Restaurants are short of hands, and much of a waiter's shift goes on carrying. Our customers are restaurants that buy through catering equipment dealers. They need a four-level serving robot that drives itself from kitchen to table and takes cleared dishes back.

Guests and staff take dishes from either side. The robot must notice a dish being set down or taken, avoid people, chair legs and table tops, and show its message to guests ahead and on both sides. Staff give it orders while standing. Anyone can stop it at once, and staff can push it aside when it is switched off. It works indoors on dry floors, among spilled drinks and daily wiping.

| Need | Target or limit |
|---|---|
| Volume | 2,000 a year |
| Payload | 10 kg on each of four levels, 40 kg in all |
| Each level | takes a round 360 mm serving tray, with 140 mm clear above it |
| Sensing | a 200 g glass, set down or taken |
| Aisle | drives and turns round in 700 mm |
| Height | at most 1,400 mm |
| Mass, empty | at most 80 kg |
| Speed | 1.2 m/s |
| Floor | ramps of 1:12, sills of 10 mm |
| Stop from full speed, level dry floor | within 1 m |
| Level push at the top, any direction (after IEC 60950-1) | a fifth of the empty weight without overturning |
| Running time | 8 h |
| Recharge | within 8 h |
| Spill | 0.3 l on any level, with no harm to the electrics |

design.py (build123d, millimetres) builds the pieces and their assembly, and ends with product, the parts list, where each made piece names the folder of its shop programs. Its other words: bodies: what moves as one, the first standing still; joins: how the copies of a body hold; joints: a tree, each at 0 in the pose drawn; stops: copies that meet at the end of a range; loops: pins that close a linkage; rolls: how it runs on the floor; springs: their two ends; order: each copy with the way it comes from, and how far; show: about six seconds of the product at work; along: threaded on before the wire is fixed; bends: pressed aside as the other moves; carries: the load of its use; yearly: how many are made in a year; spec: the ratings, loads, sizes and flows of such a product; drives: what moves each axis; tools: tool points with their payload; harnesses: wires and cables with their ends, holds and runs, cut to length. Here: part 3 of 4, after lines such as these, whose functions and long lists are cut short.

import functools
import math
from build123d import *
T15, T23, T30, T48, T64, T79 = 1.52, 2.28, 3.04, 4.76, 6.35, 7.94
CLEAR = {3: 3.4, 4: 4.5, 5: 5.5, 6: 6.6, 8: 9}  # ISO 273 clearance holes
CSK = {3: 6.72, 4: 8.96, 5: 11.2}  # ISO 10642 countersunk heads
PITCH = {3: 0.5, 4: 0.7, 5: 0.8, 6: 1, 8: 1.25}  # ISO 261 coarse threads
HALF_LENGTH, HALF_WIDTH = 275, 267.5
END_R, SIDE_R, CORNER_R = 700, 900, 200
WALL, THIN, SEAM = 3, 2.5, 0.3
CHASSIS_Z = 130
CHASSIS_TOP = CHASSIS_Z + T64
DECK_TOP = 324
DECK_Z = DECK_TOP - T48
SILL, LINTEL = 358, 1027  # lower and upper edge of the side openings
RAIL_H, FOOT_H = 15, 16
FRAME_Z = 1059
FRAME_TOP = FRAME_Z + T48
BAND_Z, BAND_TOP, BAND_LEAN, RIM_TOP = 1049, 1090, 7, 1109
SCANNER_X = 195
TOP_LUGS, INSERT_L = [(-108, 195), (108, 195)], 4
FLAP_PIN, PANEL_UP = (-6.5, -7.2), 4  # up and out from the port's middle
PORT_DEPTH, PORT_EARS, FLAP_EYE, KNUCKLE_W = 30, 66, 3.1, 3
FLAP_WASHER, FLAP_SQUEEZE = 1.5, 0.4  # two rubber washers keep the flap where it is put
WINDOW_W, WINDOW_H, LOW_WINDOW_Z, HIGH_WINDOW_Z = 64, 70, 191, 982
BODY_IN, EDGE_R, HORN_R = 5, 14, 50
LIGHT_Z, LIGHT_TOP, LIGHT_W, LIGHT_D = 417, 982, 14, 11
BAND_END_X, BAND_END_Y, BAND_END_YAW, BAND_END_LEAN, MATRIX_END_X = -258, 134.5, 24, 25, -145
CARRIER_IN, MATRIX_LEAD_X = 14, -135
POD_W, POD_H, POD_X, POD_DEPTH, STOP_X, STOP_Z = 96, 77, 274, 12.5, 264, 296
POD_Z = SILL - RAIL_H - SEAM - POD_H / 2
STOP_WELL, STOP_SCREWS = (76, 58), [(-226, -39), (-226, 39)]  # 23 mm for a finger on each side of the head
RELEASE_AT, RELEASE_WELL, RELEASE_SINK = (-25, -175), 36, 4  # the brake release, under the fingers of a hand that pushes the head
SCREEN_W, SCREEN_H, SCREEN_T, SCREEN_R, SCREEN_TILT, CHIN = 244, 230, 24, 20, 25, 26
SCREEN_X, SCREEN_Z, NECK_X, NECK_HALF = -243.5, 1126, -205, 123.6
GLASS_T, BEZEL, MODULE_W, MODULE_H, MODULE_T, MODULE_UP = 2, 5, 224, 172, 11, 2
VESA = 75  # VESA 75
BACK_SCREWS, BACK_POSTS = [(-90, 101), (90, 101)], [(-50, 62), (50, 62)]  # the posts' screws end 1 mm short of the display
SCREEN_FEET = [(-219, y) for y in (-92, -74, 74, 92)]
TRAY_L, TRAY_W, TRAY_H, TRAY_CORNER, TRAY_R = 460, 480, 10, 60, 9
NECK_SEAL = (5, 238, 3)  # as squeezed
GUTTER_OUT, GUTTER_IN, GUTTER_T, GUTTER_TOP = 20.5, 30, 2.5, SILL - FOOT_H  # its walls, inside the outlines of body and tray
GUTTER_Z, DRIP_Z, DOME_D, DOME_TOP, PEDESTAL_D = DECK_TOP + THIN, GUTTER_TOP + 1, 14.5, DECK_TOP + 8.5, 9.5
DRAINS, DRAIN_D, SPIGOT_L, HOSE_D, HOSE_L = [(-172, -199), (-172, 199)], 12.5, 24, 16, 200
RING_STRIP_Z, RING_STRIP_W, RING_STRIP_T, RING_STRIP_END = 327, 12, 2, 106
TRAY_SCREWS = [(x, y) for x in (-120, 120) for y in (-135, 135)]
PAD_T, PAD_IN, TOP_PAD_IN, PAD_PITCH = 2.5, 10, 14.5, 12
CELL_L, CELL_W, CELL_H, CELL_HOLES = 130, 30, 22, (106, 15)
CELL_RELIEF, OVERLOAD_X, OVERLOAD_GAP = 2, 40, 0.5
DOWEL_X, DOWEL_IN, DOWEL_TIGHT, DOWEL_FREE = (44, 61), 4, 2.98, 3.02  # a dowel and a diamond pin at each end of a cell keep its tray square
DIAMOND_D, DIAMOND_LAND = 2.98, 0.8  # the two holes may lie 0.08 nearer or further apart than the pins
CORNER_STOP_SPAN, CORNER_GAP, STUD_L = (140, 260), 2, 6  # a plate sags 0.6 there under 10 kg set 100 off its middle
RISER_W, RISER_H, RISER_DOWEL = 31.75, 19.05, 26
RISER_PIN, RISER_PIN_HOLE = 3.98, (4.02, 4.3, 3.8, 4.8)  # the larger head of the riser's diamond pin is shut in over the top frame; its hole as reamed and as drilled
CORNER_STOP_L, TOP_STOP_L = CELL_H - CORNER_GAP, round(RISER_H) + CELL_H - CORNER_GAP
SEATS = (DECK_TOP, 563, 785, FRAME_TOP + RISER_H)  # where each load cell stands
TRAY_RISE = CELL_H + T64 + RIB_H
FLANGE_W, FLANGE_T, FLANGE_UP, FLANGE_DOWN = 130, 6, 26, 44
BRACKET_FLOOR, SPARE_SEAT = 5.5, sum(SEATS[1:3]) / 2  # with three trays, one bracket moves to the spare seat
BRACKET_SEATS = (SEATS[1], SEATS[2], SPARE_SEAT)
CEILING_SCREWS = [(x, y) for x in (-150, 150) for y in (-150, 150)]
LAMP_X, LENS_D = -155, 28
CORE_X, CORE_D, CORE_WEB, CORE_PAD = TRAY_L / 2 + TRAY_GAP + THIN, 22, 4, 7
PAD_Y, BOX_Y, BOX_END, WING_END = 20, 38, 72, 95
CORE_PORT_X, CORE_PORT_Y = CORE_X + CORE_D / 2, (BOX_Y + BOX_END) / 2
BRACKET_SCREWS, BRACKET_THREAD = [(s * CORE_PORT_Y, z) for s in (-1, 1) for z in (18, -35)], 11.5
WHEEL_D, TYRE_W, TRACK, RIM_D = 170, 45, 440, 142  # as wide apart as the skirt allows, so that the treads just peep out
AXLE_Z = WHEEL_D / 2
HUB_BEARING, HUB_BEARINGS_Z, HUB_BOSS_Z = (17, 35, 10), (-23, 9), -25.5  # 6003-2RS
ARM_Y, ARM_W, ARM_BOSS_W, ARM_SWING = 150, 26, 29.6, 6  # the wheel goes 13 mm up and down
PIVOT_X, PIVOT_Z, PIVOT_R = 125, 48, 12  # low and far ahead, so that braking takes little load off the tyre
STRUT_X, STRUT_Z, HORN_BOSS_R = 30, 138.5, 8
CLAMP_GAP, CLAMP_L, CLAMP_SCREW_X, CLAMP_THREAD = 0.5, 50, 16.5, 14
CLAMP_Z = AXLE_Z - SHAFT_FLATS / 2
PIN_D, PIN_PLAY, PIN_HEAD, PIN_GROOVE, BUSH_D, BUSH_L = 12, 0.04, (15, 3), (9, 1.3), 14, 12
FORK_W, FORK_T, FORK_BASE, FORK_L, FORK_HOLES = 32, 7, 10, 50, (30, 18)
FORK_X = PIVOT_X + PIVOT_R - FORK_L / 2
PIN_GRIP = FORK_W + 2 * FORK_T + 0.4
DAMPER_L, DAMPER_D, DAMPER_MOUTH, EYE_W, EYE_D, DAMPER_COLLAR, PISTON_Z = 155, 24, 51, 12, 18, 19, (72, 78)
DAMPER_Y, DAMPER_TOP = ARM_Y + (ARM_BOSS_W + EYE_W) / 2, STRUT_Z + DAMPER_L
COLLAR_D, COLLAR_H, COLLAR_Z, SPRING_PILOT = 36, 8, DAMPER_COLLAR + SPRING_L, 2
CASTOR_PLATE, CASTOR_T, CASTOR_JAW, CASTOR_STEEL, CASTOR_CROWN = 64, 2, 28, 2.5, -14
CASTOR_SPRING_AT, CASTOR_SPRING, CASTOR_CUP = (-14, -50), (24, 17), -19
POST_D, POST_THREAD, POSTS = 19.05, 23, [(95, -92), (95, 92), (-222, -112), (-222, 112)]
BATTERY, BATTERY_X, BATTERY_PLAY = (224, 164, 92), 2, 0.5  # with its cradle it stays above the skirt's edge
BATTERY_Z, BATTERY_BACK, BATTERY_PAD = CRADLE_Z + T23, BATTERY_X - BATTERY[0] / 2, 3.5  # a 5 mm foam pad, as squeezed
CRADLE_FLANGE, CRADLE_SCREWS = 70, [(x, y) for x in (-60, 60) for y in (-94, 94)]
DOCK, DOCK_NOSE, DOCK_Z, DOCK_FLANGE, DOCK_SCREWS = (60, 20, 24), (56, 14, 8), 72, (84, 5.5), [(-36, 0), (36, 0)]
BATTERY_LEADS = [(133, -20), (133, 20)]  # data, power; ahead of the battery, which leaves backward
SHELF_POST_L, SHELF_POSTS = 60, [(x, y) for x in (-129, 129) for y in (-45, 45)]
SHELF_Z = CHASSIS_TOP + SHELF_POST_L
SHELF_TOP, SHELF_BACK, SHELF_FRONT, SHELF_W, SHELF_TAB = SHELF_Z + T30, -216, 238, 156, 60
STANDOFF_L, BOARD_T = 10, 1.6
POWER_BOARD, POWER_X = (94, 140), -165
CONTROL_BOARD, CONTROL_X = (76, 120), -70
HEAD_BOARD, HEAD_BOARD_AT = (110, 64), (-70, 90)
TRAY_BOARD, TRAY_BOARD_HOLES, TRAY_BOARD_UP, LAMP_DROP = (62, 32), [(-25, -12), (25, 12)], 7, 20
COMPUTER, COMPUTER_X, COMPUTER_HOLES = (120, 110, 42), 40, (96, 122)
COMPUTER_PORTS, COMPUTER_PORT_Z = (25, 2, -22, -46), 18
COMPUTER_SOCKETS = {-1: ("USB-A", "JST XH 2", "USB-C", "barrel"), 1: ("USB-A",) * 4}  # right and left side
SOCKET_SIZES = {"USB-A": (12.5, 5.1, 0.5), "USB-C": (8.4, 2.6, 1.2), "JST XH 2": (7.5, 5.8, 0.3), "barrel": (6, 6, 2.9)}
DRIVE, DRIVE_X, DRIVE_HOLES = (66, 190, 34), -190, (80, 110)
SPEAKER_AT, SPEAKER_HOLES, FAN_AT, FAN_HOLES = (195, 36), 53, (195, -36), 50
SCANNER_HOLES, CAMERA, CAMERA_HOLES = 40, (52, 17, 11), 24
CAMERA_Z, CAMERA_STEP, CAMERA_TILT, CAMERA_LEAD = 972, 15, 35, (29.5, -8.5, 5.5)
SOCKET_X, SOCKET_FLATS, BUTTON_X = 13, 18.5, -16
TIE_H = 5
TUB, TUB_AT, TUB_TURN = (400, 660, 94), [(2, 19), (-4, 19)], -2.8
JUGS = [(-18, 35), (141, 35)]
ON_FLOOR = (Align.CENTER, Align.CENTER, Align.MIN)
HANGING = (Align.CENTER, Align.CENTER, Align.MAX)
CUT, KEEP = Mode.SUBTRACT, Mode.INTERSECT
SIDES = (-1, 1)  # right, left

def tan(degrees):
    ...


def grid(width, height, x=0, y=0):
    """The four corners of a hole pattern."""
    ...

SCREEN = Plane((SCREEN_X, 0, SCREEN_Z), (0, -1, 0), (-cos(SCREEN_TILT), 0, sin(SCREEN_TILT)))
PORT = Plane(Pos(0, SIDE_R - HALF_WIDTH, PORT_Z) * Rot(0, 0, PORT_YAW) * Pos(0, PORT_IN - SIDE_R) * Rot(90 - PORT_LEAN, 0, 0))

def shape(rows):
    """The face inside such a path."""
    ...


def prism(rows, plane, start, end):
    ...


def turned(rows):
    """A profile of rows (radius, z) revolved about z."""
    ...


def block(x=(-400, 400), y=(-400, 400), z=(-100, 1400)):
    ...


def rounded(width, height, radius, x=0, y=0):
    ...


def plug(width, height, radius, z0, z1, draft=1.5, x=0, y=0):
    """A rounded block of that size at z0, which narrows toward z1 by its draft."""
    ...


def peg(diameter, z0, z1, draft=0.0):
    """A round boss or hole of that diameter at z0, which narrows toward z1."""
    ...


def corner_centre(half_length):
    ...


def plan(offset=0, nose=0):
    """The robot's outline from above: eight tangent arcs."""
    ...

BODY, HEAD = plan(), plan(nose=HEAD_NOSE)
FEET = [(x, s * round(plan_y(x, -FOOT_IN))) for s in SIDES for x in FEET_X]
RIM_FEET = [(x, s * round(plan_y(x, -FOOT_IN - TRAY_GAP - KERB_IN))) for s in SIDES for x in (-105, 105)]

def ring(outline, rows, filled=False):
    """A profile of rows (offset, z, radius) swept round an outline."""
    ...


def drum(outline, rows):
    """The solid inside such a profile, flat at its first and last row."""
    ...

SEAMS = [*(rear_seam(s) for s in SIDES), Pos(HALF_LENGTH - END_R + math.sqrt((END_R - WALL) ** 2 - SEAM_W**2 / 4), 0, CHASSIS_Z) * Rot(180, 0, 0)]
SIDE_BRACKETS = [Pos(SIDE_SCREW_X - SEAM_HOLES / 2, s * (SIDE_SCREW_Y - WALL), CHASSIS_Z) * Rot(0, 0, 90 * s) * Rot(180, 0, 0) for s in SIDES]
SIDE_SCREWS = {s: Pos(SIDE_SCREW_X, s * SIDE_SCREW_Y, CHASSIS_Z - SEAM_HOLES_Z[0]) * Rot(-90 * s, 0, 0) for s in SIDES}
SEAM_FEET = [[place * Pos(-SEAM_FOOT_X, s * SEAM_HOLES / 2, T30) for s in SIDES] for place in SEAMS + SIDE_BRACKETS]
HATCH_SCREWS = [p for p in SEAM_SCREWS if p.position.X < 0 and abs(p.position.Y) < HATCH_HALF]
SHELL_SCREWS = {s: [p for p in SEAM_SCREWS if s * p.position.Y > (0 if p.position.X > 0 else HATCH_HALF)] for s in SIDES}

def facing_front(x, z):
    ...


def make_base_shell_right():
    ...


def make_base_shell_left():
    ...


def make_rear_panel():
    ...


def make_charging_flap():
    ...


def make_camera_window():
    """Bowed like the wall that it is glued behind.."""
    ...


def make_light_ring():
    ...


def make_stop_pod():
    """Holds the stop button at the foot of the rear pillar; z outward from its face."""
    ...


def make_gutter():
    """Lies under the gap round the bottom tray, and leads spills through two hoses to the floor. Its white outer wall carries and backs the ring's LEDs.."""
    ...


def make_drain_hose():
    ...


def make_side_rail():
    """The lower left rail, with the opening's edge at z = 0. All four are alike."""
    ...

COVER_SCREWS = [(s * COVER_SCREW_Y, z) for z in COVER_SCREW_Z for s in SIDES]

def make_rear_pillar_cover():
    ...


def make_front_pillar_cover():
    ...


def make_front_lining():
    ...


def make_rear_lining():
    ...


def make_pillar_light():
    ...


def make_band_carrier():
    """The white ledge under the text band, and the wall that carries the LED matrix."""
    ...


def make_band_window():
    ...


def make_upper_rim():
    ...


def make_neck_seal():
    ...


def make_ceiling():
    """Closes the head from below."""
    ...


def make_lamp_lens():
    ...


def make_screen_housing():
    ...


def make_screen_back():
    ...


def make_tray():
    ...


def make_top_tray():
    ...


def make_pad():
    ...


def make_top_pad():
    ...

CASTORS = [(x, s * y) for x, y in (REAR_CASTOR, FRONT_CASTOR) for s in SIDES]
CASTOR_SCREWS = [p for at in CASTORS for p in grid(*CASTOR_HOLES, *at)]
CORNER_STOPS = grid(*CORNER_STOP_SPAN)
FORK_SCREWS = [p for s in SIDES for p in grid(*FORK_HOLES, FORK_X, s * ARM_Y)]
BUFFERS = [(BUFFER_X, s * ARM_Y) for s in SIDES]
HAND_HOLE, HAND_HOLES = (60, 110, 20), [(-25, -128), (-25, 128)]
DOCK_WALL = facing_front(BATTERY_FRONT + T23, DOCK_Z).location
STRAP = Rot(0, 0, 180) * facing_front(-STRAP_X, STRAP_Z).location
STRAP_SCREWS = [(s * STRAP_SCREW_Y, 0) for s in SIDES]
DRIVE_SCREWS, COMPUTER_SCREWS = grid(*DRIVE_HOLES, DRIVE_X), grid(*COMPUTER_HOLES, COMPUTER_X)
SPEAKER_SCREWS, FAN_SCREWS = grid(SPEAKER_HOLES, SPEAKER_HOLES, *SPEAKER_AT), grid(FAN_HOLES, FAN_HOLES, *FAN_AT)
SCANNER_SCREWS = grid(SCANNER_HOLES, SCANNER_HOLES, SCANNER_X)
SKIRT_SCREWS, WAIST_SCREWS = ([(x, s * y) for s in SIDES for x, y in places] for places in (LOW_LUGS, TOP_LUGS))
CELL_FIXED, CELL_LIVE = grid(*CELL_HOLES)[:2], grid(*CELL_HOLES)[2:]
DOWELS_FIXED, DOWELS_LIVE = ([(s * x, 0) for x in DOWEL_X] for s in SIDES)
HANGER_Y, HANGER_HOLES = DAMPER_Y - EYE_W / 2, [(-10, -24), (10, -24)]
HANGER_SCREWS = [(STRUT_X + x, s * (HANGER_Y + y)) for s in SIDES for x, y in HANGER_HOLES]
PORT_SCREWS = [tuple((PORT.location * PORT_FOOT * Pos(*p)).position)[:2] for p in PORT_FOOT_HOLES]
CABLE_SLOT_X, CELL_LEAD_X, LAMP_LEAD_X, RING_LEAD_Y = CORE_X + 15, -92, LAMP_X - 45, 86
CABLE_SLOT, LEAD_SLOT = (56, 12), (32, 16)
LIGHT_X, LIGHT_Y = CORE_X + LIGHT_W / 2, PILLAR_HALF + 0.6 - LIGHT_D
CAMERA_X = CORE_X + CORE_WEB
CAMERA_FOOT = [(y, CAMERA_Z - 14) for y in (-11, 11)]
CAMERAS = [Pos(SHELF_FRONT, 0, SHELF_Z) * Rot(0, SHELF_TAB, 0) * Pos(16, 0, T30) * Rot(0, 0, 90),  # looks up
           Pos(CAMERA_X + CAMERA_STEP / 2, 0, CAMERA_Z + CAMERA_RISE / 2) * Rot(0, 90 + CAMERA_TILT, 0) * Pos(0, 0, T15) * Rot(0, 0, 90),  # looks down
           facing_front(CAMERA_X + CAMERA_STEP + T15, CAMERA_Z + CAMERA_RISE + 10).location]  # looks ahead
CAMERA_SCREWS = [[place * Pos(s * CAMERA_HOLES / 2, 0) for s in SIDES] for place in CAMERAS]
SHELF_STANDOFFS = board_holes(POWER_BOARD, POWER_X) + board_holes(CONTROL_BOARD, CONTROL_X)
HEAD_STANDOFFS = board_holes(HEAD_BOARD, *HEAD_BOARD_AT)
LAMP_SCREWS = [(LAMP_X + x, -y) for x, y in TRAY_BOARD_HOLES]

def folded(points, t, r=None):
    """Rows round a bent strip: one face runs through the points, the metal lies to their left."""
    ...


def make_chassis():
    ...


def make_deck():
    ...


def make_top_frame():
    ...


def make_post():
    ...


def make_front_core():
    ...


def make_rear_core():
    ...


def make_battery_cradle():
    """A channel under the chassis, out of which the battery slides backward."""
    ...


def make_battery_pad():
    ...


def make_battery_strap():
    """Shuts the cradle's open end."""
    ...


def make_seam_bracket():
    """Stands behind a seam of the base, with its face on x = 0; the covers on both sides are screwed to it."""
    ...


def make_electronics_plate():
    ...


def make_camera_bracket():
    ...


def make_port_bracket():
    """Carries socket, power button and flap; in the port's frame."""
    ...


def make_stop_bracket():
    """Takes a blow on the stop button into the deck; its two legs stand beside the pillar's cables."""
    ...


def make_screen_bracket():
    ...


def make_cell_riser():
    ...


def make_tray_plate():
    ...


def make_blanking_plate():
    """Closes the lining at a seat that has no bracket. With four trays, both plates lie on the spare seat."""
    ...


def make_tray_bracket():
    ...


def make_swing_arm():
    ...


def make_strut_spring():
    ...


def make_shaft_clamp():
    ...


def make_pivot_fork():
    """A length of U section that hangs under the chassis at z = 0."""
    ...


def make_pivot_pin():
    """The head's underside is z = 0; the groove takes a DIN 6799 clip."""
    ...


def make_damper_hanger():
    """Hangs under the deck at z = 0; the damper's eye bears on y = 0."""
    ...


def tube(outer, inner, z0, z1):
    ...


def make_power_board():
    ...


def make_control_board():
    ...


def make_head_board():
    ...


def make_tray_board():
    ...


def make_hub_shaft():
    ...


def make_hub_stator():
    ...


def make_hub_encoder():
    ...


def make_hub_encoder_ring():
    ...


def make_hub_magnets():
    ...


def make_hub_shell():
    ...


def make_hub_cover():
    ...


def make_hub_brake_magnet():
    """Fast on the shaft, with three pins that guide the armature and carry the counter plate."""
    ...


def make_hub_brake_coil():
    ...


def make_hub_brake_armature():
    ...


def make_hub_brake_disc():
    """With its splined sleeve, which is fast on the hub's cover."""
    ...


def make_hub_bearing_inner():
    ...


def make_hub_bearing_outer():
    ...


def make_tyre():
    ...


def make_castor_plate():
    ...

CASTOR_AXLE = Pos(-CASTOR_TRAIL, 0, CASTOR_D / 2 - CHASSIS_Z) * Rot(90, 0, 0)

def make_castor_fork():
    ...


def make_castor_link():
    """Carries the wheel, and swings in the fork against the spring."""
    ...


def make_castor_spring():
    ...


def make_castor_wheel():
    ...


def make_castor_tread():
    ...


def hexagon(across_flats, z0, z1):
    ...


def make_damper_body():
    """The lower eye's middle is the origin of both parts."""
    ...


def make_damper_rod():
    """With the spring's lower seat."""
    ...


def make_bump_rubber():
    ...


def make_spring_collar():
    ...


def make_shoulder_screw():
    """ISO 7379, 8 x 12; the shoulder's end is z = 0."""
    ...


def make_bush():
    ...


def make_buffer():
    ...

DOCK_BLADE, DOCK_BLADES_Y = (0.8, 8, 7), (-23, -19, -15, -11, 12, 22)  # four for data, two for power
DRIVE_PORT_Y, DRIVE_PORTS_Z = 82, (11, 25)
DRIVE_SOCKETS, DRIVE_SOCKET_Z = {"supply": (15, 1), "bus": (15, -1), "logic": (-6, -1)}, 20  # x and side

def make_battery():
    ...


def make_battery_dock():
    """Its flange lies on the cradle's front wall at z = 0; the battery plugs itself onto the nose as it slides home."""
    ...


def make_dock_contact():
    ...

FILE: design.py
def make_computer():
    long, wide, high = COMPUTER
    with BuildPart() as computer:
        add(plug(long, wide, 3, 0, high, 0))
        add(plug(long - 10, COMPUTER_HOLES[1] + 10, 4, 0, 2, 0))
        with Locations((0, 0, high)):  # fins
            with GridLocations(0, 8, 1, 13):
                Box(long, 5, 18, mode=CUT)
        for s, kinds in COMPUTER_SOCKETS.items():
            for x, kind in zip(COMPUTER_PORTS, kinds):
                across, up, radius = SOCKET_SIZES[kind]
                with Locations(Pos(x, s * wide / 2, COMPUTER_PORT_Z) * Rot(90 * s, 0, 0)):  # a socket and its contacts
                    add(plug(across, up, radius, 0, 9, 0), mode=CUT)
                    add(plug(across - 0.7 * up, 0.3 * up, 0.2, 0.5, 9, 0))
        with GridLocations(*COMPUTER_HOLES, 2, 2):
            Hole(CLEAR[3] / 2)
    return computer.part


def make_servo_drive():
    long, wide, high = DRIVE
    with BuildPart() as drive:
        add(plug(long, wide, 2, 0, high, 0))
        add(plug(DRIVE_HOLES[0] + 10, DRIVE_HOLES[1] + 14, 4, 0, 2, 0))
        with Locations([(long / 2, s * DRIVE_PORT_Y, z) for s in SIDES for z in DRIVE_PORTS_Z]):  # motor and encoder sockets
            Box(12, 22.5, 6.5, mode=CUT)
        with Locations([(x, s * wide / 2, DRIVE_SOCKET_Z) for x, s in DRIVE_SOCKETS.values()]):
            Box(16.5, 16, 9, mode=CUT)
        with Locations([(x, s * (wide / 2 - 4.5), DRIVE_SOCKET_Z) for x, s in DRIVE_SOCKETS.values()]):  # their contacts
            Box(11, 8, 3.5)
        with Locations((0, 0, high)):
            with GridLocations(0, 10, 1, 13):
                Box(long, 6, 10, mode=CUT)
        with GridLocations(*DRIVE_HOLES, 2, 2):
            Hole(CLEAR[4] / 2)
    return drive.part


def make_scanner():
    with BuildPart() as scanner:
        add(plug(50, 50, 4, 0, 32, 0))
        add(turned([(0, 32), (23, 32), (23, 52), (21.5, 53), (20, 70, 3), (0, 70)]))
        with GridLocations(SCANNER_HOLES, SCANNER_HOLES, 2, 2):
            add(peg(3, 0, 7), mode=CUT)
    return scanner.part


def make_camera():
    with BuildPart() as camera:
        add(plug(*CAMERA[:2], 4, 0, CAMERA[2], 0))
        with Locations(CAMERA_LEAD):  # the lead's elbow
            Box(7.4, 11, 7, align=(Align.CENTER, Align.MIN, Align.CENTER))
        with Locations([(x, 0, CAMERA[2]) for x in (-19, -5, 5, 19)]):  # lenses and projector
            Cylinder(3.5, 2, mode=CUT)
        with GridLocations(CAMERA_HOLES, 0, 2, 1):
            add(peg(3, 0, 6.5), mode=CUT)
    return camera.part


def make_touchscreen():
    with BuildPart() as screen:
        add(plug(SCREEN_W - 2 * BEZEL, SCREEN_H - 2 * BEZEL, SCREEN_R - BEZEL, -GLASS_T, 0, 0))
        add(plug(MODULE_W, MODULE_H, 2, -MODULE_T, -GLASS_T, 0, y=MODULE_UP))
        add(block((-25, 25), (8, 45), (-MODULE_T - 8.5, -MODULE_T)))  # controller, with its socket
        add(block((-4.5, 4.5), (8, 15), (-MODULE_T - 6, -MODULE_T - 2.5)), mode=CUT)
        with Locations(grid(VESA, VESA, y=MODULE_UP)):
            add(peg(4, -MODULE_T, 7 - MODULE_T), mode=CUT)
    return screen.part


def make_led_matrix():
    lean = 0.5 / (BAND_TOP - LINTEL - RAIL_H - SEAM - WALL)
    rows = [(d - CARRIER_IN - 0.5 + lean * (BAND_TOP - z), z) for d, z in ((0, BAND_Z + 2), (2, BAND_Z + 2), (2, BAND_TOP - 2), (0, BAND_TOP - 2))]
    with BuildPart() as matrix:
        add(ring(HEAD, rows))
        add(block((MATRIX_END_X, 400)), mode=KEEP)
    return matrix.part


def make_ring_strip():
    """Lies on the gutter's wall, and runs straight from there over the front core."""
    c, r, lean = corner_centre(HALF_LENGTH), CORNER_R - GUTTER_OUT, 0.2 / (GUTTER_TOP - GUTTER_Z)
    corner = Vector(CORE_X + CORE_D + 0.2, BOX_END)
    way = (corner - c).normalized().rotate(Axis.Z, math.degrees(math.acos(r / (corner - c).length)))
    x, y, _ = c + way * r
    with BuildSketch() as track:
        add(plan(-GUTTER_OUT))
        add(shape([(x, -200), (400, -200), (400, 200), (x, 200)]), mode=CUT)
        add(shape([(x, -y), (corner.X, -corner.Y, 10), (corner.X, corner.Y, 10), (x, y)]))
    low, high = RING_STRIP_Z, RING_STRIP_Z + RING_STRIP_W
    with BuildPart() as strip:
        add(ring(track.face(), [(d - lean * (GUTTER_TOP - z), z) for d, z in ((0, low), (RING_STRIP_T, low), (RING_STRIP_T, high), (0, high))]))
        add(block((-400, 0), (-RING_STRIP_END, RING_STRIP_END)), mode=CUT)
    return strip.part


def make_pillar_strip():
    with BuildPart() as strip:
        add(block((-4, 4), (1.5, 3.5), (2, LIGHT_TOP - LIGHT_Z)))
    return strip.part


def make_load_cell():
    with BuildPart() as cell:
        Box(CELL_L, CELL_W, CELL_H, align=ON_FLOOR)
        add([block((25 - CELL_L / 2, 100), z=(-1, CELL_RELIEF)), block((-100, CELL_L / 2 - 25), z=(CELL_H - CELL_RELIEF, 50))], mode=CUT)
        with BuildSketch(Plane.XZ):  # the flexure
            with Locations((0, CELL_H / 2)):
                Rectangle(40, 6)
                with GridLocations(40, 0, 2, 1):
                    Circle(5)
        extrude(amount=CELL_W, both=True, mode=CUT)
        with GridLocations(*CELL_HOLES, 2, 2):
            Hole(3)
        with Locations(DOWELS_FIXED):
            add(peg(DOWEL_TIGHT, 0, DOWEL_IN), mode=CUT)
        with Locations(DOWELS_LIVE):
            add(peg(DOWEL_TIGHT, CELL_H, CELL_H - DOWEL_IN), mode=CUT)
    return cell.part


def make_speaker():
    with BuildPart() as speaker:
        add(plug(66, 66, 7, 0, 1, 0))
        add(turned([(0, 1), (30, 1), (18, 19), (22.5, 19), (22.5, 33), (0, 33)]))
        add(peg(56, 0, 14, 52), mode=CUT)
        with GridLocations(SPEAKER_HOLES, SPEAKER_HOLES, 2, 2):
            Hole(1.8)
    return speaker.part


def make_fan():
    with BuildPart() as fan:
        add(plug(60, 60, 4, 0, 15, 0))
        Hole(28.5)
        Cylinder(12, 14, align=ON_FLOOR)
        with PolarLocations(20, 4):  # struts
            Box(19, 3, 2, align=ON_FLOOR)
        with PolarLocations(19, 7):  # blades
            with Locations((0, 0, 8.5)):
                Box(16, 13, 1, rotation=(35, 0, 0))
        with GridLocations(FAN_HOLES, FAN_HOLES, 2, 2):
            Hole(2.2)
    return fan.part


def make_stop_body():
    with BuildPart() as body:
        add(turned([(0, -26), (10, -26), (10, -12), (11, -12), (11, 0), (14.75, 0), (14.75, 6, 1), (9.1, 6), (9.1, 1), (0, 1)]))
    return body.part


def make_stop_head():
    with BuildPart() as head:
        add(turned([(0, 5), (9, 5), (9, 11), (15, 11, 1), (15, 22, 6), (0, 22)]))
    return head.part


def panel_nut(d, across_flats):
    with BuildPart() as nut:
        add(hexagon(across_flats, -3.5, 0))
        Hole(d / 2)
    return nut.part


def make_charging_socket():
    with BuildPart() as socket:
        add(turned([(0, -16), (8.5, -16), (8.5, -10), (10, -10), (10, 0), (13, 0), (13, 2), (10, 2), (10, 11), (8.5, 11), (8.5, 1), (0, 1)]))
        add([block(y=(s * SOCKET_FLATS / 2, s * 20), z=(-20, 0)) for s in SIDES], mode=CUT)
        with PolarLocations(4.5, 3):  # plus, minus, and a pilot that the plug bridges to minus
            add(peg(3, 1, 9))
        with Locations((0, -10.5, 7), (0, 10.5, 7)):  # bayonet lugs
            Box(3, 2, 3)
    return socket.part


def make_power_button():
    with BuildPart() as button:
        add(turned([(0, -20), (7, -20), (7, -12), (8, -12), (8, 0), (9, 0), (9, 2, 1), (6.2, 2), (6, 3.5, 0.8), (0, 3.5)]))
    return button.part


def make_tie_mount():
    """The bundle runs along x."""
    with BuildPart() as mount:
        add(plug(19, 19, 2, 0, 1.5, 0))
        Box(10, 6, TIE_H, align=ON_FLOOR)
        add(block((-2.5, 2.5), z=(1.5, 3.4)), mode=CUT)
    return mount.part


# ---------------------------------------------------------------- Fasteners


@functools.cache
def screw(name):
    """A standard screw by its name; the face that bears is z = 0."""
    kind, size = name.split()
    d, long = (float(v) for v in size.lstrip("M").split("x"))
    r, tip = d / 2, (0.8 * d, 0.1 * d) if kind == "PLASTIC" else (0.1 * d, 0.4 * d)
    if kind in ("ISO10642", "PLASTIC"):
        wide, key = CSK[int(d)] / 2, {3: 2, 4: 2.5, 5: 3}[int(d)]
        top, head = 0, [(r, r - wide), (wide, 0)]
    elif kind == "ISO4762":
        top, key, head = d, {4: 3, 6: 5, 8: 6}[d], [(r, 0), (0.75 * d + 0.5, 0), (0.75 * d + 0.5, d, 0.1 * d)]
    elif kind == "ISO7380":
        wide, key = {4: (3.8, 2.5), 5: (4.75, 3), 6: (5.25, 4), 8: (7, 5)}[d]
        top, head = 0.55 * d, [(r, 0), (wide, 0), (0.85 * wide, 0.55 * d, 0.45 * d)]
    else:
        top, key, head = 0.8 * d, 0, [(r, 0), (0.94 * d, 0), (0.94 * d, 0.8 * d, 0.4 * d)]
    with BuildPart() as bolt:
        add(turned([(0, -long), (tip[1], -long), (r, tip[0] - long), *head, (0, top)]))
        if key:
            add(hexagon(key, top - 0.4 * d, top + 1), mode=CUT)
        else:  # cross recess
            with Locations(Pos(0, 0, top), Pos(0, 0, top) * Rot(0, 0, 90)):
                Box(d, 0.22 * d, d, mode=CUT)
    return bolt.part


def make_overload_screw():
    with BuildPart() as stop:
        Cylinder(2.5, 6, align=HANGING)
        add(hexagon(2.5, -2.3, 0), mode=CUT)
    return stop.part


def dowel(long):
    with BuildPart() as pin:
        Cylinder(1.5, long, align=ON_FLOOR)
        chamfer(pin.edges().filter_by(GeomType.CIRCLE), 0.3)
    return pin.part


def diamond_pin(diameter):
    """The round shank is pressed in below z = 0. The head bears on two lands across y, and is relieved along x, toward the dowel."""
    land = math.sqrt(diameter**2 - DIAMOND_LAND**2) / 2
    waist = DIAMOND_LAND / 2 + land * tan(30)
    with BuildPart() as head:
        Cylinder(diameter / 2, DOWEL_IN, align=ON_FLOOR)
        chamfer(head.edges().group_by(Axis.Z)[-1], 0.5)
        add(prism([(waist, 0), (0, waist / tan(30)), (-waist, 0), (0, -waist / tan(30))], Plane.XY, 0, DOWEL_IN), mode=KEEP)
    with BuildPart() as pin:
        Cylinder(1.5, DOWEL_IN, align=HANGING)
        chamfer(pin.edges().group_by(Axis.Z)[0], 0.3)
        add(head.part)
    return pin.part


def make_friction_washer():
    with BuildPart() as washer:
        add(tube(7, 3, 0, FLAP_WASHER))
    return washer.part


def make_lock_nut():
    with BuildPart() as nut:
        add(hexagon(10, 0, 5.2))
        Hole(3)
    return nut.part


def make_insert():
    with BuildPart() as insert:
        add(tube(4, 3, -INSERT_L, 0))
    return insert.part


def grommet(length, width, t=T48):
    """Lines a slot in chassis, deck or top frame."""
    with BuildSketch() as slot:
        SlotOverall(length, width)
    with BuildPart() as lining:
        add(ring(slot.face(), [(-1, -1), (1.5, -1), (1.5, 0), (0, 0), (0, t), (1.5, t), (1.5, t + 1), (-1, t + 1)]))
    return lining.part


def make_hand_hole_kerb():
    with BuildPart() as kerb:
        add(ring(rounded(*HAND_HOLE), [(-1.5, -1), (1.5, -1), (1.5, 0), (0, 0), (0, T48), (2.5, T48), (0, T48 + 6), (-1.5, T48 + 6)]))
    return kerb.part


def make_clip():
    with BuildPart() as clip:
        add(tube(18.5, PIN_GROOVE[0], 0, 1.1))
        add(block((-3.8, 3.8), (-20, 0)), mode=CUT)
    return clip.part


def make_standoff():
    with BuildPart() as standoff:
        add(tube(4.2, 3, 0, STANDOFF_L))
    return standoff.part


def hexagon_spacer(d, across_flats, long, stud):
    with BuildPart() as spacer:
        add(hexagon(across_flats, 0, long))
        add(peg(d, -stud, 0))
        add(peg(d, long - 2 * d, long), mode=CUT)
    return spacer.part


# ---------------------------------------------------------------- Cargo


def make_tub():
    wide, long, high = TUB
    with BuildPart() as tub:
        add(drum(rounded(wide, long, 36), [(-30, 0), (-14, 0, 8), (-10, high - 7), (0, high - 7), (0, high, 2), (-12, high), (-16, 2, 6), (-30, 2)]))
        with GridLocations(0, long - 3, 1, 2):  # grips
            add(block((-55, 55), (-1.5, 1.5), (high - 15, high - 6)))
        with GridLocations(wide - 86, long - 86, 2, 2):  # stacking feet
            add(plug(50, 50, 16, 1, -5, 5))
    return tub.part


def jug(rows, handle):
    with BuildPart() as flask:
        add(turned(rows))
        add(prism(folded(handle, 13, 10), Plane.XZ, -12, 12))
        add(prism([(-20, rows[-1][1] - 42), (-54, rows[-1][1] - 16), (-54, rows[-1][1] - 10), (-20, rows[-1][1] - 8)], Plane.XZ, -10, 10))  # spout
    return flask.part


def make_tall_jug():
    return jug([(0, 0), (63, 0, 6), (65, 105, 260), (46, 188), (44, 189), (35, 236, 8), (0, 240)], [(10, 228), (62, 222), (84, 170), (84, 108)])


def make_short_jug():
    return jug([(0, 0), (61, 0, 8), (65, 65, 150), (46, 140), (44, 141), (40, 190, 8), (0, 194)], [(10, 180), (72, 170), (84, 80), (52, 36)])


# ---------------------------------------------------------------- Places

ROUND, OVER = Rot(0, 0, 180), Rot(180, 0, 0)
OUTBOARD = {-1: Rot(90, 0, 0), 1: ROUND * Rot(90, 0, 0)}
WHEELS = [Pos(0, s * TRACK / 2, AXLE_Z) * OUTBOARD[s] for s in SIDES]
DAMPERS = [Pos(STRUT_X, s * DAMPER_Y, STRUT_Z) for s in SIDES]
LIGHTS = [Pos(e * LIGHT_X, s * LIGHT_Y, LIGHT_Z) * Rot(0, 0, 90 - 90 * s) for e in (1, -1) for s in SIDES]
STOP = ROUND * facing_front(STOP_X, STOP_Z).location
RELEASE = Pos(*RELEASE_AT, LINTEL + RELEASE_SINK) * OVER
PANEL = PORT.location * Pos(0, PANEL_UP, -PORT_DEPTH)
LAMP_BOARDS_Z = (SEATS[1] + TRAY_BOARD_UP + BOARD_T, SEATS[2] + TRAY_BOARD_UP + BOARD_T, FRAME_Z - LAMP_DROP)


def down(places, z):
    return [Pos(x, y, z) for x, y in places]


def up(places, z):
    return [Pos(x, y, z) * OVER for x, y in places]


# Every screwed joint: its screw and where the heads bear. Threads in metal get a medium locking compound
SCREWED = {
    "castors": ("ISO7380 M6x8", up(CASTOR_SCREWS, CHASSIS_Z - CASTOR_T)),
    "post feet": ("ISO4762 M8x25", up(POSTS, CHASSIS_Z)),
    "deck": ("ISO4762 M8x25", down(POSTS, DECK_TOP)),
    "core feet": ("ISO4762 M8x25", up(grid(2 * CORE_PORT_X, 2 * CORE_PORT_Y), DECK_Z)),
    "top frame": ("ISO4762 M8x25", down(grid(2 * CORE_PORT_X, 2 * CORE_PORT_Y), FRAME_TOP)),
    "forks": ("ISO7380 M6x16", down(FORK_SCREWS, CHASSIS_TOP)),
    **{f"clamp {k}": ("ISO4762 M6x20", up([(x * CLAMP_SCREW_X, s * ARM_Y) for x in SIDES], CLAMP_Z - T79)) for k, s in enumerate(SIDES, 1)},  # tightened to 6 N m
    "cell 1": ("ISO7380 M6x16", up(CELL_FIXED, DECK_Z)),
    **{f"cell {k + 1}": ("ISO7380 M6x16", up(CELL_FIXED, SEATS[k] - BRACKET_FLOOR)) for k in (1, 2)},
    "cell 4": ("ISO7380 M6x40", up(CELL_FIXED, FRAME_Z)),
    **{f"plate {k}": ("ISO7380 M6x16", down(CELL_LIVE, z + CELL_H + T64)) for k, z in enumerate(SEATS, 1)},
    "cradle": ("ISO7380 M5x8", up(CRADLE_SCREWS, CHASSIS_Z - T23)),
    "dock": ("ISO7380 M4x8", [DOCK_WALL * p for p in down(DOCK_SCREWS, DOCK_FLANGE[1])]),
    "strap": ("ISO7380 M4x10", [STRAP * p for p in down(STRAP_SCREWS, T48)]),
    "shelf": ("ISO7380 M5x10", down(SHELF_POSTS, SHELF_TOP)),
    "hangers": ("ISO7380 M5x10", down(HANGER_SCREWS, DECK_TOP)),
    **{f"brackets {k}": ("ISO10642 M5x16", [facing_front(thick - CORE_X, seat + z) * Pos(y, 0) for seat, thick in zip(BRACKET_SEATS, (FLANGE_T, FLANGE_T, 2 * T48))
                                           for y, z in BRACKET_SCREWS if s * y > 0]) for k, s in enumerate(SIDES, 1)},
    "fan": ("ISO4762 M4x20", down(FAN_SCREWS, CHASSIS_TOP + 15)),
    "lower rails": ("ISO7380 M4x25", down(FEET, GUTTER_TOP + THIN)),
    "upper rails": ("ISO7380 M4x25", up(FEET, LINTEL + FOOT_H - THIN)),
    "drive": ("ISO7380 M4x8", down(DRIVE_SCREWS, CHASSIS_TOP + 2)),
    "skirt": ("ISO7380 M4x8", up(SKIRT_SCREWS, CHASSIS_Z - WALL)),
    **{f"side {k}": ("ISO7380 M4x8", [SIDE_SCREWS[s]]) for k, s in enumerate(SIDES, 1)},
    **{f"seam bracket {k}": ("ISO7380 M4x8", places) for k, places in enumerate(SEAM_FEET, 1)},
    **{f"shell seam {k}": ("ISO10642 M4x8", places) for k, places in enumerate((SHELL_SCREWS[s][n:n + 2] for s in SIDES for n in (0, 2)), 1)},
    **{f"rear panel {k}": ("ISO10642 M4x8", HATCH_SCREWS[n:n + 2]) for k, n in enumerate((0, 2), 1)},
    "rim": ("ISO7380 M4x8", down(RIM_FEET, FRAME_TOP + THIN)),
    "ceiling": ("ISO7380 M4x8", up(CEILING_SCREWS, FRAME_Z - THIN)),
    "screen feet": ("ISO7380 M4x10", up(SCREEN_FEET, FRAME_Z)),
    "screen": ("ISO7380 M4x10", [SCREEN.location * p for p in up(grid(VESA, VESA, y=MODULE_UP), -MODULE_T - T48)]),
    "computer": ("ISO7045 M3x5", down(COMPUTER_SCREWS, SHELF_TOP + 2)),
    "port": ("ISO7380 M4x8", up(PORT_SCREWS, DECK_Z - T23)),
    "stop": ("ISO7380 M4x8", up(STOP_SCREWS, DECK_Z - T30)),
    **{f"tray {k}": ("ISO7380 M4x8", down(TRAY_SCREWS, z + CELL_H + T64 + THIN)) for k, z in enumerate(SEATS, 1)},
    "scanner": ("ISO7045 M3x8", up(SCANNER_SCREWS, SHELF_Z)),
    "camera 1": ("ISO7045 M3x8", [p * Pos(0, 0, -T30) * OVER for p in CAMERA_SCREWS[0]]),
    **{f"camera {k + 1}": ("ISO7045 M3x5", [p * Pos(0, 0, -T15) * OVER for p in CAMERA_SCREWS[k]]) for k in (1, 2)},
    "camera bracket": ("ISO7045 M3x5", [facing_front(CAMERA_X + T15, z) * Pos(y, 0) for y, z in CAMERA_FOOT]),
    "speaker": ("ISO7045 M3x5", down(SPEAKER_SCREWS, CHASSIS_TOP + 1)),
    "boards": ("ISO7045 M3x8", down(SHELF_STANDOFFS, SHELF_Z + STANDOFF_L + BOARD_T)),
    "head board": ("ISO7045 M3x8", down(HEAD_STANDOFFS, FRAME_Z + STANDOFF_L + BOARD_T)),
    **{f"tray board {k + 1}": ("ISO7045 M3x8", down(LAMP_SCREWS, LAMP_BOARDS_Z[k])) for k in (0, 1)},
    "tray board 3": ("ISO7045 M3x5", up(LAMP_SCREWS, LAMP_BOARDS_Z[2] - BOARD_T)),
    "waist": ("ISO7045 M3x10", down(WAIST_SCREWS, DECK_TOP)),
    "front covers": ("PLASTIC 3.5x16", [Pos(CORE_X - THIN, y, z) * Rot(0, -90, 0) for y, z in COVER_SCREWS]),
    "rear covers": ("PLASTIC 3.5x16", [Pos(THIN - CORE_X, y, z) * Rot(0, 90, 0) for y, z in COVER_SCREWS]),
    "screen back": ("PLASTIC 3.5x16", [SCREEN.location * p for p in up(BACK_SCREWS, -SCREEN_T)]),
    "screen posts": ("ISO10642 M3x12", [SCREEN.location * p for p in up(BACK_POSTS, -SCREEN_T)]),
}
SCREW_NAMES = {"ISO4762": "Cap screw", "ISO7380": "Button screw", "ISO7045": "Pan screw", "ISO10642": "Countersunk screw", "PLASTIC": "Cover screw"}


def all_screws(size):
    return [place * screw(size) for kind, places in SCREWED.values() if kind == size for place in places]


# Cable tie mounts: what each sticks to, where, the way it faces and the way the bundle runs.
X, Y, Z, BACK, RIGHT, BELOW = (1, 0, 0), (0, 1, 0), (0, 0, 1), (-1, 0, 0), (0, -1, 0), (0, 0, -1)
TIES = {
    "right motor": ("Chassis-1", (-102, -DRIVE_PORT_Y, CHASSIS_TOP), Z, X),
    "left motor": ("Chassis-1", (-102, DRIVE_PORT_Y, CHASSIS_TOP), Z, X),
    "deck front": ("Deck-1", (170, 30, DECK_Z), BELOW, (1, -0.6, 0)),
    "deck rear": ("Deck-1", (-170, 20, DECK_Z), BELOW, (1, 0.3, 0)),
    "deck cameras": ("Deck-1", (80, 62, DECK_Z), BELOW, (1, -0.5, 0)),
    "deck middle": ("Deck-1", (-80, 26, DECK_Z), BELOW, (1, -0.2, 0)),
    "shelf": ("Electronics plate-1", (-75, 9.5 - SHELF_W / 2, SHELF_TOP), Z, X),
    **{f"{name} {k}": ("Electronics plate-1", (x, s * y, SHELF_Z), BELOW, (-1, s * turn, 0)) for name, s in zip(("battery data", "battery lead"), SIDES)
       for k, x, y, turn in ((1, 70, 20, 0), (2, -35, 20, 0), (3, -105, 56, 2.5))},
    "deck left": ("Deck-1", (-150, RING_LEAD_Y, DECK_Z), BELOW, X),
    "deck right": ("Deck-1", (-110, -140, DECK_Z), BELOW, Y),
    **{f"front {k}": ("Front core-1", (CAMERA_X, 0, z), X, Z) for k, z in enumerate((380, 505, 630, 755, 880), 1)},
    **{f"rear {k}": ("Rear core-1", (-CAMERA_X, 0, z), BACK, Z) for k, z in enumerate((380, 505, 630, 740, 850, 935, 1020), 1)},
    "frame rear": ("Top frame-1", (-170, 50, FRAME_TOP), Z, (1, 0.6, 0)),
    "frame right": ("Top frame-1", (-165, -60, FRAME_TOP), Z, (0.6, 1, 0)),
    "frame window": ("Top frame-1", (-78, -150, FRAME_TOP), Z, (-1, 0.7, 0)),
    "frame release": ("Top frame-1", (-200, -45, FRAME_TOP), Z, (-1, 1, 0)),
    "frame left": ("Top frame-1", (-175, 114, FRAME_TOP), Z, X),
    "frame middle": ("Top frame-1", (-145, 16, FRAME_TOP), Z, (1, 0.35, 0)),
    "frame nose": ("Top frame-1", (170, 0, FRAME_TOP), Z, (-0.4, 1, 0)),
    "frame front": ("Top frame-1", (70, 90, FRAME_TOP), Z, X),
}

if __name__ == "__main__":
    rail, window, tray_, pad_, plate, cell = make_side_rail(), make_camera_window(), make_tray(), make_pad(), make_tray_plate(), make_load_cell()
    light, strip, lens, tray_board, bracket, post = make_pillar_light(), make_pillar_strip(), make_lamp_lens(), make_tray_board(), make_tray_bracket(), make_post()
    arm, clamp, fork, pin, hanger = make_swing_arm(), make_shaft_clamp(), make_pivot_fork(), make_pivot_pin(), make_damper_hanger()
    stator, castor_fork, castor_link, camera, tie_mount = make_hub_stator(), make_castor_fork(), make_castor_link(), make_camera(), make_tie_mount()
    assembly = Compound(children=[
        Pos(0, 0, CHASSIS_Z) * make_chassis(),  # Chassis-1
        *[Pos(x, y, CHASSIS_TOP) * post for x, y in POSTS],  # Post
        Pos(0, 0, DECK_Z) * make_deck(),  # Deck-1
        Pos() * make_front_core(),  # Front core-1
        ROUND * make_rear_core(),  # Rear core-1
        Pos(0, 0, FRAME_Z) * make_top_frame(),  # Top frame-1

        *[Pos(s * CABLE_SLOT_X, 0, DECK_Z) * Rot(0, 0, 90) * grommet(*CABLE_SLOT) for s in SIDES],  # Pillar grommet
        *[Pos(x, 0, z) * grommet(*LEAD_SLOT) for x, z in ((CELL_LEAD_X, DECK_Z), (CELL_LEAD_X, FRAME_Z), (LAMP_LEAD_X, FRAME_Z))],  # Lead grommet
        *[p * Rot(0, 0, 90) * grommet(*LEAD_SLOT, T64) for p in down(BATTERY_LEADS, CHASSIS_Z)],  # Chassis grommet
        *[p * make_seam_bracket() for p in SEAMS + SIDE_BRACKETS],  # Seam bracket
        *[p * make_hand_hole_kerb() for p in down(HAND_HOLES, DECK_Z)],  # Hand hole kerb
        *[p * make_castor_plate() for p in down(CASTORS, CHASSIS_Z)],  # Castor plate
        *[p * castor_fork for p in down(CASTORS, CHASSIS_Z)],  # Castor fork
        *[p * castor_link for p in down(CASTORS, CHASSIS_Z)],  # Castor link
        *[p * Pos(CASTOR_SPRING_AT[0], 0, CASTOR_SPRING_AT[1]) * make_castor_spring() for p in down(CASTORS, CHASSIS_Z)],  # Castor spring
        *[p * CASTOR_AXLE * make_castor_wheel() for p in down(CASTORS, CHASSIS_Z)],  # Castor wheel
        *[p * CASTOR_AXLE * make_castor_tread() for p in down(CASTORS, CHASSIS_Z)],  # Castor tread
        *[Pos(FORK_X, s * ARM_Y, CHASSIS_Z) * fork for s in SIDES],  # Pivot fork
        *[Pos(PIVOT_X, s * (ARM_Y + FORK_W / 2 + FORK_T), PIVOT_Z) * OUTBOARD[-s] * pin for s in SIDES],  # Pivot pin
        *[Pos(PIVOT_X, s * (ARM_Y + FORK_W / 2 + FORK_T - PIN_GRIP), PIVOT_Z) * OUTBOARD[-s] * ROUND * make_clip() for s in SIDES],  # Clip
        *[Pos(0, s * ARM_Y) * Rot(90, 0, 0) * arm for s in SIDES],  # Swing arm
        *[Pos(PIVOT_X, s * ARM_Y + e * ARM_BOSS_W / 2, PIVOT_Z) * OUTBOARD[e] * make_bush() for s in SIDES for e in SIDES],  # Bush
        *[Pos(0, s * ARM_Y, CLAMP_Z - T79) * clamp for s in SIDES],  # Shaft clamp
        *[p * make_buffer() for p in up(BUFFERS, CHASSIS_Z)],  # Buffer
        *[p * make_damper_body() for p in DAMPERS],  # Damper body
        *[p * make_damper_rod() for p in DAMPERS],  # Damper rod
        *[p * make_bump_rubber() for p in DAMPERS],  # Bump rubber
        *[p * Pos(0, 0, DAMPER_COLLAR) * make_strut_spring() for p in DAMPERS],  # Strut spring
        *[p * Pos(0, 0, COLLAR_Z) * make_spring_collar() for p in DAMPERS],  # Spring collar
        *[Pos(STRUT_X, s * HANGER_Y, STRUT_Z) * OUTBOARD[s] * make_shoulder_screw() for s in SIDES],  # Shoulder screw
        *[Pos(STRUT_X, s * HANGER_Y, DAMPER_TOP) * OUTBOARD[s] * make_shoulder_screw() for s in SIDES],  # Shoulder screw
        *[Pos(STRUT_X, s * HANGER_Y, DECK_Z) * Rot(0, 0, 90 - 90 * s) * hanger for s in SIDES],  # Damper hanger
        *[Pos(STRUT_X, s * (HANGER_Y - T48), DAMPER_TOP) * OUTBOARD[-s] * make_lock_nut() for s in SIDES],  # Lock nut
        *[p * make_hub_shaft() for p in WHEELS],  # Hub shaft
        *[p * stator for p in WHEELS],  # Hub stator
        *[p * make_hub_encoder() for p in WHEELS],  # Hub encoder
        *[p * make_hub_encoder_ring() for p in WHEELS],  # Hub encoder ring
        *[p * make_hub_magnets() for p in WHEELS],  # Hub rotor
        *[p * make_hub_shell() for p in WHEELS],  # Hub shell
        *[p * make_hub_cover() for p in WHEELS],  # Hub cover
        *[p * make_hub_brake_magnet() for p in WHEELS],  # Hub brake magnet
        *[p * make_hub_brake_coil() for p in WHEELS],  # Hub brake coil
        *[p * make_hub_brake_armature() for p in WHEELS],  # Hub brake armature
        *[p * make_hub_brake_disc() for p in WHEELS],  # Hub brake disc
        *[p * Pos(0, 0, z) * make_hub_bearing_inner() for p in WHEELS for z in HUB_BEARINGS_Z],  # Hub bearing inner
        *[p * Pos(0, 0, z) * make_hub_bearing_outer() for p in WHEELS for z in HUB_BEARINGS_Z],  # Hub bearing outer
        *[p * make_tyre() for p in WHEELS],  # Tyre
        Pos() * make_battery_cradle(),  # Battery cradle-1
        DOCK_WALL * make_battery_dock(),  # Battery dock-1
        *[DOCK_WALL * Pos(y, 0, -DOCK_NOSE[2]) * make_dock_contact() for y in DOCK_BLADES_Y],  # Dock contact
        Pos(BATTERY_X, 0, BATTERY_Z) * make_battery(),  # Battery-1
        STRAP * make_battery_strap(),  # Battery strap-1
        STRAP * make_battery_pad(),  # Battery pad-1
        Pos(DRIVE_X, 0, CHASSIS_TOP) * make_servo_drive(),  # Servo drive-1
        Pos(*SPEAKER_AT, CHASSIS_TOP) * make_speaker(),  # Speaker-1
        Pos(*FAN_AT, CHASSIS_TOP) * make_fan(),  # Fan-1
        *[p * hexagon_spacer(5, 10, SHELF_POST_L, STUD_L) for p in down(SHELF_POSTS, CHASSIS_TOP)],  # Shelf spacer
        Pos() * make_electronics_plate(),  # Electronics plate-1
        *[p * make_standoff() for p in down(SHELF_STANDOFFS, SHELF_Z) + down(HEAD_STANDOFFS, FRAME_Z)],  # Standoff
        Pos(POWER_X, 0, SHELF_Z + STANDOFF_L) * make_power_board(),  # Power board-1
        Pos(CONTROL_X, 0, SHELF_Z + STANDOFF_L) * make_control_board(),  # Control board-1
        Pos(*HEAD_BOARD_AT, FRAME_Z + STANDOFF_L) * make_head_board(),  # Head board-1
        *[Pos(LAMP_X, 0, z) * OVER * tray_board for z in LAMP_BOARDS_Z],  # Tray board
        *[p * hexagon_spacer(3, 5.5, LAMP_DROP, 6) for p in up(LAMP_SCREWS, FRAME_Z)],  # Board spacer
        *[Pos(LAMP_X, 0, z) * lens for z in (*SEATS[1:3], LINTEL + THIN)],  # Lamp lens
        Pos(COMPUTER_X, 0, SHELF_TOP) * make_computer(),  # Computer-1
        Pos(SCANNER_X, 0, SHELF_TOP) * make_scanner(),  # Scanner-1
        *[p * camera for p in CAMERAS],  # Camera
        Pos() * make_camera_bracket(),  # Camera bracket-1
        *[facing_front(x, z) * window for x, z in ((HALF_LENGTH, LOW_WINDOW_Z), (HALF_LENGTH - BODY_IN, HIGH_WINDOW_Z))],  # Camera window
        PORT * make_port_bracket(),  # Port bracket-1
        PORT * make_charging_flap(),  # Charging flap-1
        *[PORT.location * Pos(s * (PORT_EARS / 2 + 0.5), *FLAP_PIN) * Rot(0, -90 * s, 0) * dowel(8) for s in SIDES],  # Hinge pin
        *[PORT.location * Pos(s * (PORT_EARS / 2 - T23), *FLAP_PIN) * Rot(0, -90 * s, 0) * make_friction_washer() for s in SIDES],  # Friction washer
        PANEL * Pos(SOCKET_X, 0) * make_charging_socket(),  # Charging socket-1
        PANEL * Pos(SOCKET_X, 0, -T23) * panel_nut(20, 24),  # Socket nut-1
        PANEL * Pos(BUTTON_X, 0) * make_power_button(),  # Power button-1
        PANEL * Pos(BUTTON_X, 0, -T23) * panel_nut(16, 19),  # Button nut-1
        ROUND * facing_front(POD_X, POD_Z).location * make_stop_pod(),  # Stop pod-1
        STOP * make_stop_body(),  # Stop button body-1
        STOP * make_stop_head(),  # Stop button head-1
        Pos() * make_stop_bracket(),  # Stop bracket-1
        STOP * Pos(0, 0, -THIN - T30) * panel_nut(22, 27),  # Stop button nut-1
        RELEASE * make_power_button(),  # Brake release-1
        RELEASE * Pos(0, 0, -THIN) * panel_nut(16, 19),  # Button nut-2
        Pos() * make_base_shell_right(),  # Base shell right-1
        Pos() * make_base_shell_left(),  # Base shell left-1
        Pos() * make_rear_panel(),  # Rear panel-1
        *[p * make_insert() for p in down(WAIST_SCREWS, DECK_Z)],  # Insert
        Pos() * make_light_ring(),  # Light ring-1
        Pos() * make_ring_strip(),  # Ring LED strip-1
        Pos() * make_gutter(),  # Gutter-1
        *[p * make_drain_hose() for p in down(DRAINS, DECK_TOP)],  # Drain hose
        *[p * turn * rail for p in (Pos(0, 0, SILL), Pos(0, 0, LINTEL) * OVER) for turn in (Pos(), ROUND)],  # Side rail
        Pos() * make_front_pillar_cover(),  # Front pillar cover-1
        ROUND * make_rear_pillar_cover(),  # Rear pillar cover-1
        Pos() * make_front_lining(),  # Front lining-1
        ROUND * make_rear_lining(),  # Rear lining-1
        *[p * light for p in LIGHTS],  # Pillar light
        *[p * strip for p in LIGHTS],  # Pillar LED strip
        Pos() * make_band_carrier(),  # Band carrier-1
        Pos() * make_led_matrix(),  # LED matrix-1
        Pos() * make_band_window(),  # Band window-1
        Pos() * make_upper_rim(),  # Upper rim-1
        Pos(NECK_X - NECK_SEAL[0] / 2, 0, RIM_TOP) * make_neck_seal(),  # Neck seal-1
        Pos(0, 0, LINTEL) * make_ceiling(),  # Ceiling-1
        Pos() * make_screen_bracket(),  # Screen bracket-1
        SCREEN * make_screen_housing(),  # Screen housing-1
        SCREEN * make_screen_back(),  # Screen back-1
        SCREEN * make_touchscreen(),  # Touchscreen-1
        *[Pos(0, 0, z) * bracket for z in SEATS[1:3]],  # Tray bracket
        *[facing_front(x - CORE_X, SPARE_SEAT) * make_blanking_plate() for x in (0, T48)],  # Blanking plate
        Pos(0, 0, FRAME_TOP) * make_cell_riser(),  # Cell riser-1
        *[Pos(0, 0, z) * cell for z in SEATS],  # Load cell
        *[p * dowel(2 * DOWEL_IN) for z in SEATS for p in down(DOWELS_LIVE[:1], z + CELL_H - DOWEL_IN) + down(DOWELS_FIXED[:1], z - DOWEL_IN) * (z < SEATS[3])],  # Dowel
        Pos(*DOWELS_FIXED[0], SEATS[3] + DOWEL_IN - RISER_DOWEL) * dowel(RISER_DOWEL),  # Riser dowel-1
        *[p * diamond_pin(DIAMOND_D) for z in SEATS for p in down(DOWELS_LIVE[1:], z + CELL_H) + up(DOWELS_FIXED[1:], z)],  # Diamond pin
        Pos(*DOWELS_FIXED[1], FRAME_TOP) * diamond_pin(RISER_PIN),  # Riser pin-1
        *[Pos(OVERLOAD_X, 0, z + CELL_RELIEF - OVERLOAD_GAP - 6) * OVER * make_overload_screw() for z in SEATS],  # Overload screw
        *[p * hexagon_spacer(5, 10, CORNER_STOP_L, STUD_L) for z in SEATS[:3] for p in down(CORNER_STOPS, z)],  # Corner stop
        *[p * hexagon_spacer(5, 10, TOP_STOP_L, STUD_L) for p in down(CORNER_STOPS, FRAME_TOP)],  # Top corner stop
        *[Pos(0, 0, z + CELL_H) * plate for z in SEATS],  # Tray plate
        *[Pos(0, 0, z + TRAY_RISE) * tray_ for z in SEATS[:3]],  # Tray
        Pos(0, 0, SEATS[3] + TRAY_RISE) * make_top_tray(),  # Top tray-1
        *[Pos(0, 0, z + TRAY_RISE + WALL) * pad_ for z in SEATS[:3]],  # Pad
        Pos(0, 0, SEATS[3] + TRAY_RISE + WALL) * make_top_pad(),  # Top pad-1
        *[Plane(at, along, facing) * tie_mount for _, at, facing, along in TIES.values()],  # Tie mount
        *all_screws("ISO4762 M8x25"),  # Cap screw M8x25
        *all_screws("ISO4762 M6x20"),  # Cap screw M6x20
        *all_screws("ISO4762 M4x20"),  # Cap screw M4x20
        *all_screws("ISO7380 M6x8"),  # Button screw M6x8
        *all_screws("ISO7380 M6x40"),  # Button screw M6x40
        *all_screws("ISO7380 M6x16"),  # Button screw M6x16
        *all_screws("ISO7380 M5x8"),  # Button screw M5x8
        *all_screws("ISO10642 M5x16"),  # Countersunk screw M5x16
        *all_screws("ISO7380 M5x10"),  # Button screw M5x10
        *all_screws("ISO7380 M4x25"),  # Button screw M4x25
        *all_screws("ISO7380 M4x10"),  # Button screw M4x10
        *all_screws("ISO7380 M4x8"),  # Button screw M4x8
        *all_screws("ISO7045 M3x8"),  # Pan screw M3x8
        *all_screws("ISO7045 M3x5"),  # Pan screw M3x5
        *all_screws("ISO10642 M4x8"),  # Countersunk screw M4x8
        *all_screws("ISO10642 M3x12"),  # Countersunk screw M3x12
        *all_screws("ISO7045 M3x10"),  # Pan screw M3x10
        *all_screws("PLASTIC 3.5x16"),  # Cover screw 3.5x16
        *[Pos(*at, z + TRAY_RISE + TRAY_H) * Rot(0, 0, TUB_TURN) * make_tub() for at, z in zip(TUB_AT, SEATS[1:3])],  # Tub
        Pos(*JUGS[0], SEATS[3] + TRAY_RISE + WALL + PAD_T) * Rot(0, 0, -88) * make_tall_jug(),  # Tall jug-1
        Pos(*JUGS[1], SEATS[3] + TRAY_RISE + WALL + PAD_T) * Rot(0, 0, -75) * make_short_jug(),  # Short jug-1
    ])


# ---------------------------------------------------------------- Product


def copies(name, *numbers):
    return [f"{name}-{n}" for n in numbers]


def made(material, finish, *names):
    return {name: {"folder": name.lower().replace(" ", "_"), "material": material, "finish": finish} for name in names}


def bought(name, material, finish, grams, *threads, **more):
    return {"bought": name, "material": material, "finish": finish, "grams": grams, **({"threads": list(threads)} if threads else {}), **more}


def thread(male, d, z0, z1, at=(0, 0), pitch=None):
    return {"male": male, "d": d, "pitch": pitch or PITCH[d], "from": [*at, z0], "to": [*at, z1]}


def screw_piece(size):
    return f"{SCREW_NAMES[size.split()[0]]} {size.split()[1]}"


HUB = "brushless hub servo motor, 170 mm tyre, 24 V 250 W 7 N m, spring brake 24 V 8 N m, 4096-count encoder, Hall sensors, two 6003-2RS bearings"
CASTOR = "sprung swivel castor for mobile robots, 130 high at 100 N, 40 N/mm, travel 9, plate 64 x 64, holes 52 x 52, offset 20, polyurethane wheel 75 x 25, 80 kg"
DAMPER = "oil damper for a coil spring, body M24x1, 155 between eyes, stroke 25, 110 N at 0.1 m/s both ways, with a polyurethane spring aid of 75 N/mm"
STOP_BUTTON = "emergency stop button 22 mm, short body, 30 mm head, twist release, 3 NC, 36 V 3 A"
BATTERY_DOCK = "floating blind-mate battery connector with leads, 2 power contacts 60 V 40 A and 4 signal contacts"
PIECES = {
    **made("mild steel S235", "black paint", "Chassis", "Deck", "Battery cradle"),
    **made("mild steel S235", "zinc steel", "Post", "Shaft clamp", "Damper hanger", "Battery strap", "Stop bracket", "Camera bracket", "Port bracket", "Seam bracket"),
    **made("stainless steel 303", "stainless steel", "Pivot pin"),
    **made("aluminium 5052-H32", "aluminium", "Top frame", "Electronics plate", "Tray plate", "Screen bracket"),
    **made("aluminium 5052-H32", "black paint", "Blanking plate"),
    **made("aluminium 6063-T6", "aluminium", "Front core", "Rear core", "Cell riser", "Pivot fork"),
    **made("spring steel", "black paint", "Strut spring"),
    **made("aluminium A380", "aluminium", "Swing arm"),
    **made("aluminium A380", "black paint", "Tray bracket"),
    **made("ABS", "#17191e plastic", "Base shell right", "Base shell left", "Rear panel", "Charging flap", "Stop pod", "Front lining", "Rear lining", "Ceiling"),
    **made("ABS", "#eeece6 plastic", "Gutter"),
    **made("PC-ABS", "#17191e plastic", "Tray", "Top tray"),
    **made("PC-ABS", "#eeece6 plastic", "Side rail", "Front pillar cover", "Rear pillar cover", "Band carrier", "Upper rim", "Screen housing", "Screen back"),
    **made("PC", "#0b0b10 plastic", "Band window", "Camera window"),  # smoked, and lets light through
    **made("PC", "#6fd8ff plastic", "Light ring"),
    **made("PC", "#b4b8b6 plastic", "Pillar light"),  # opal
    **made("acrylic", "clear", "Lamp lens"),
    **made("silicone", "#2b2c2e rubber", "Pad", "Top pad"),
    **made("FR4", "green", "Power board", "Control board", "Head board", "Tray board"),
    "Hub shaft": bought(HUB, "steel", "steel", 410),
    "Hub stator": bought(HUB, "steel", "copper", 1030),
    "Hub encoder": bought(HUB, "FR4", "green plastic", 12),
    "Hub encoder ring": bought(HUB, "steel", "blackened steel", 20),
    "Hub rotor": bought(HUB, "steel", "blackened steel", 340),
    "Hub shell": bought(HUB, "aluminium", "black paint", 320),
    "Hub cover": bought(HUB, "aluminium", "aluminium", 150),
    "Hub brake magnet": bought(HUB, "steel", "zinc steel", 720),
    "Hub brake coil": bought(HUB, "copper", "copper", 140),
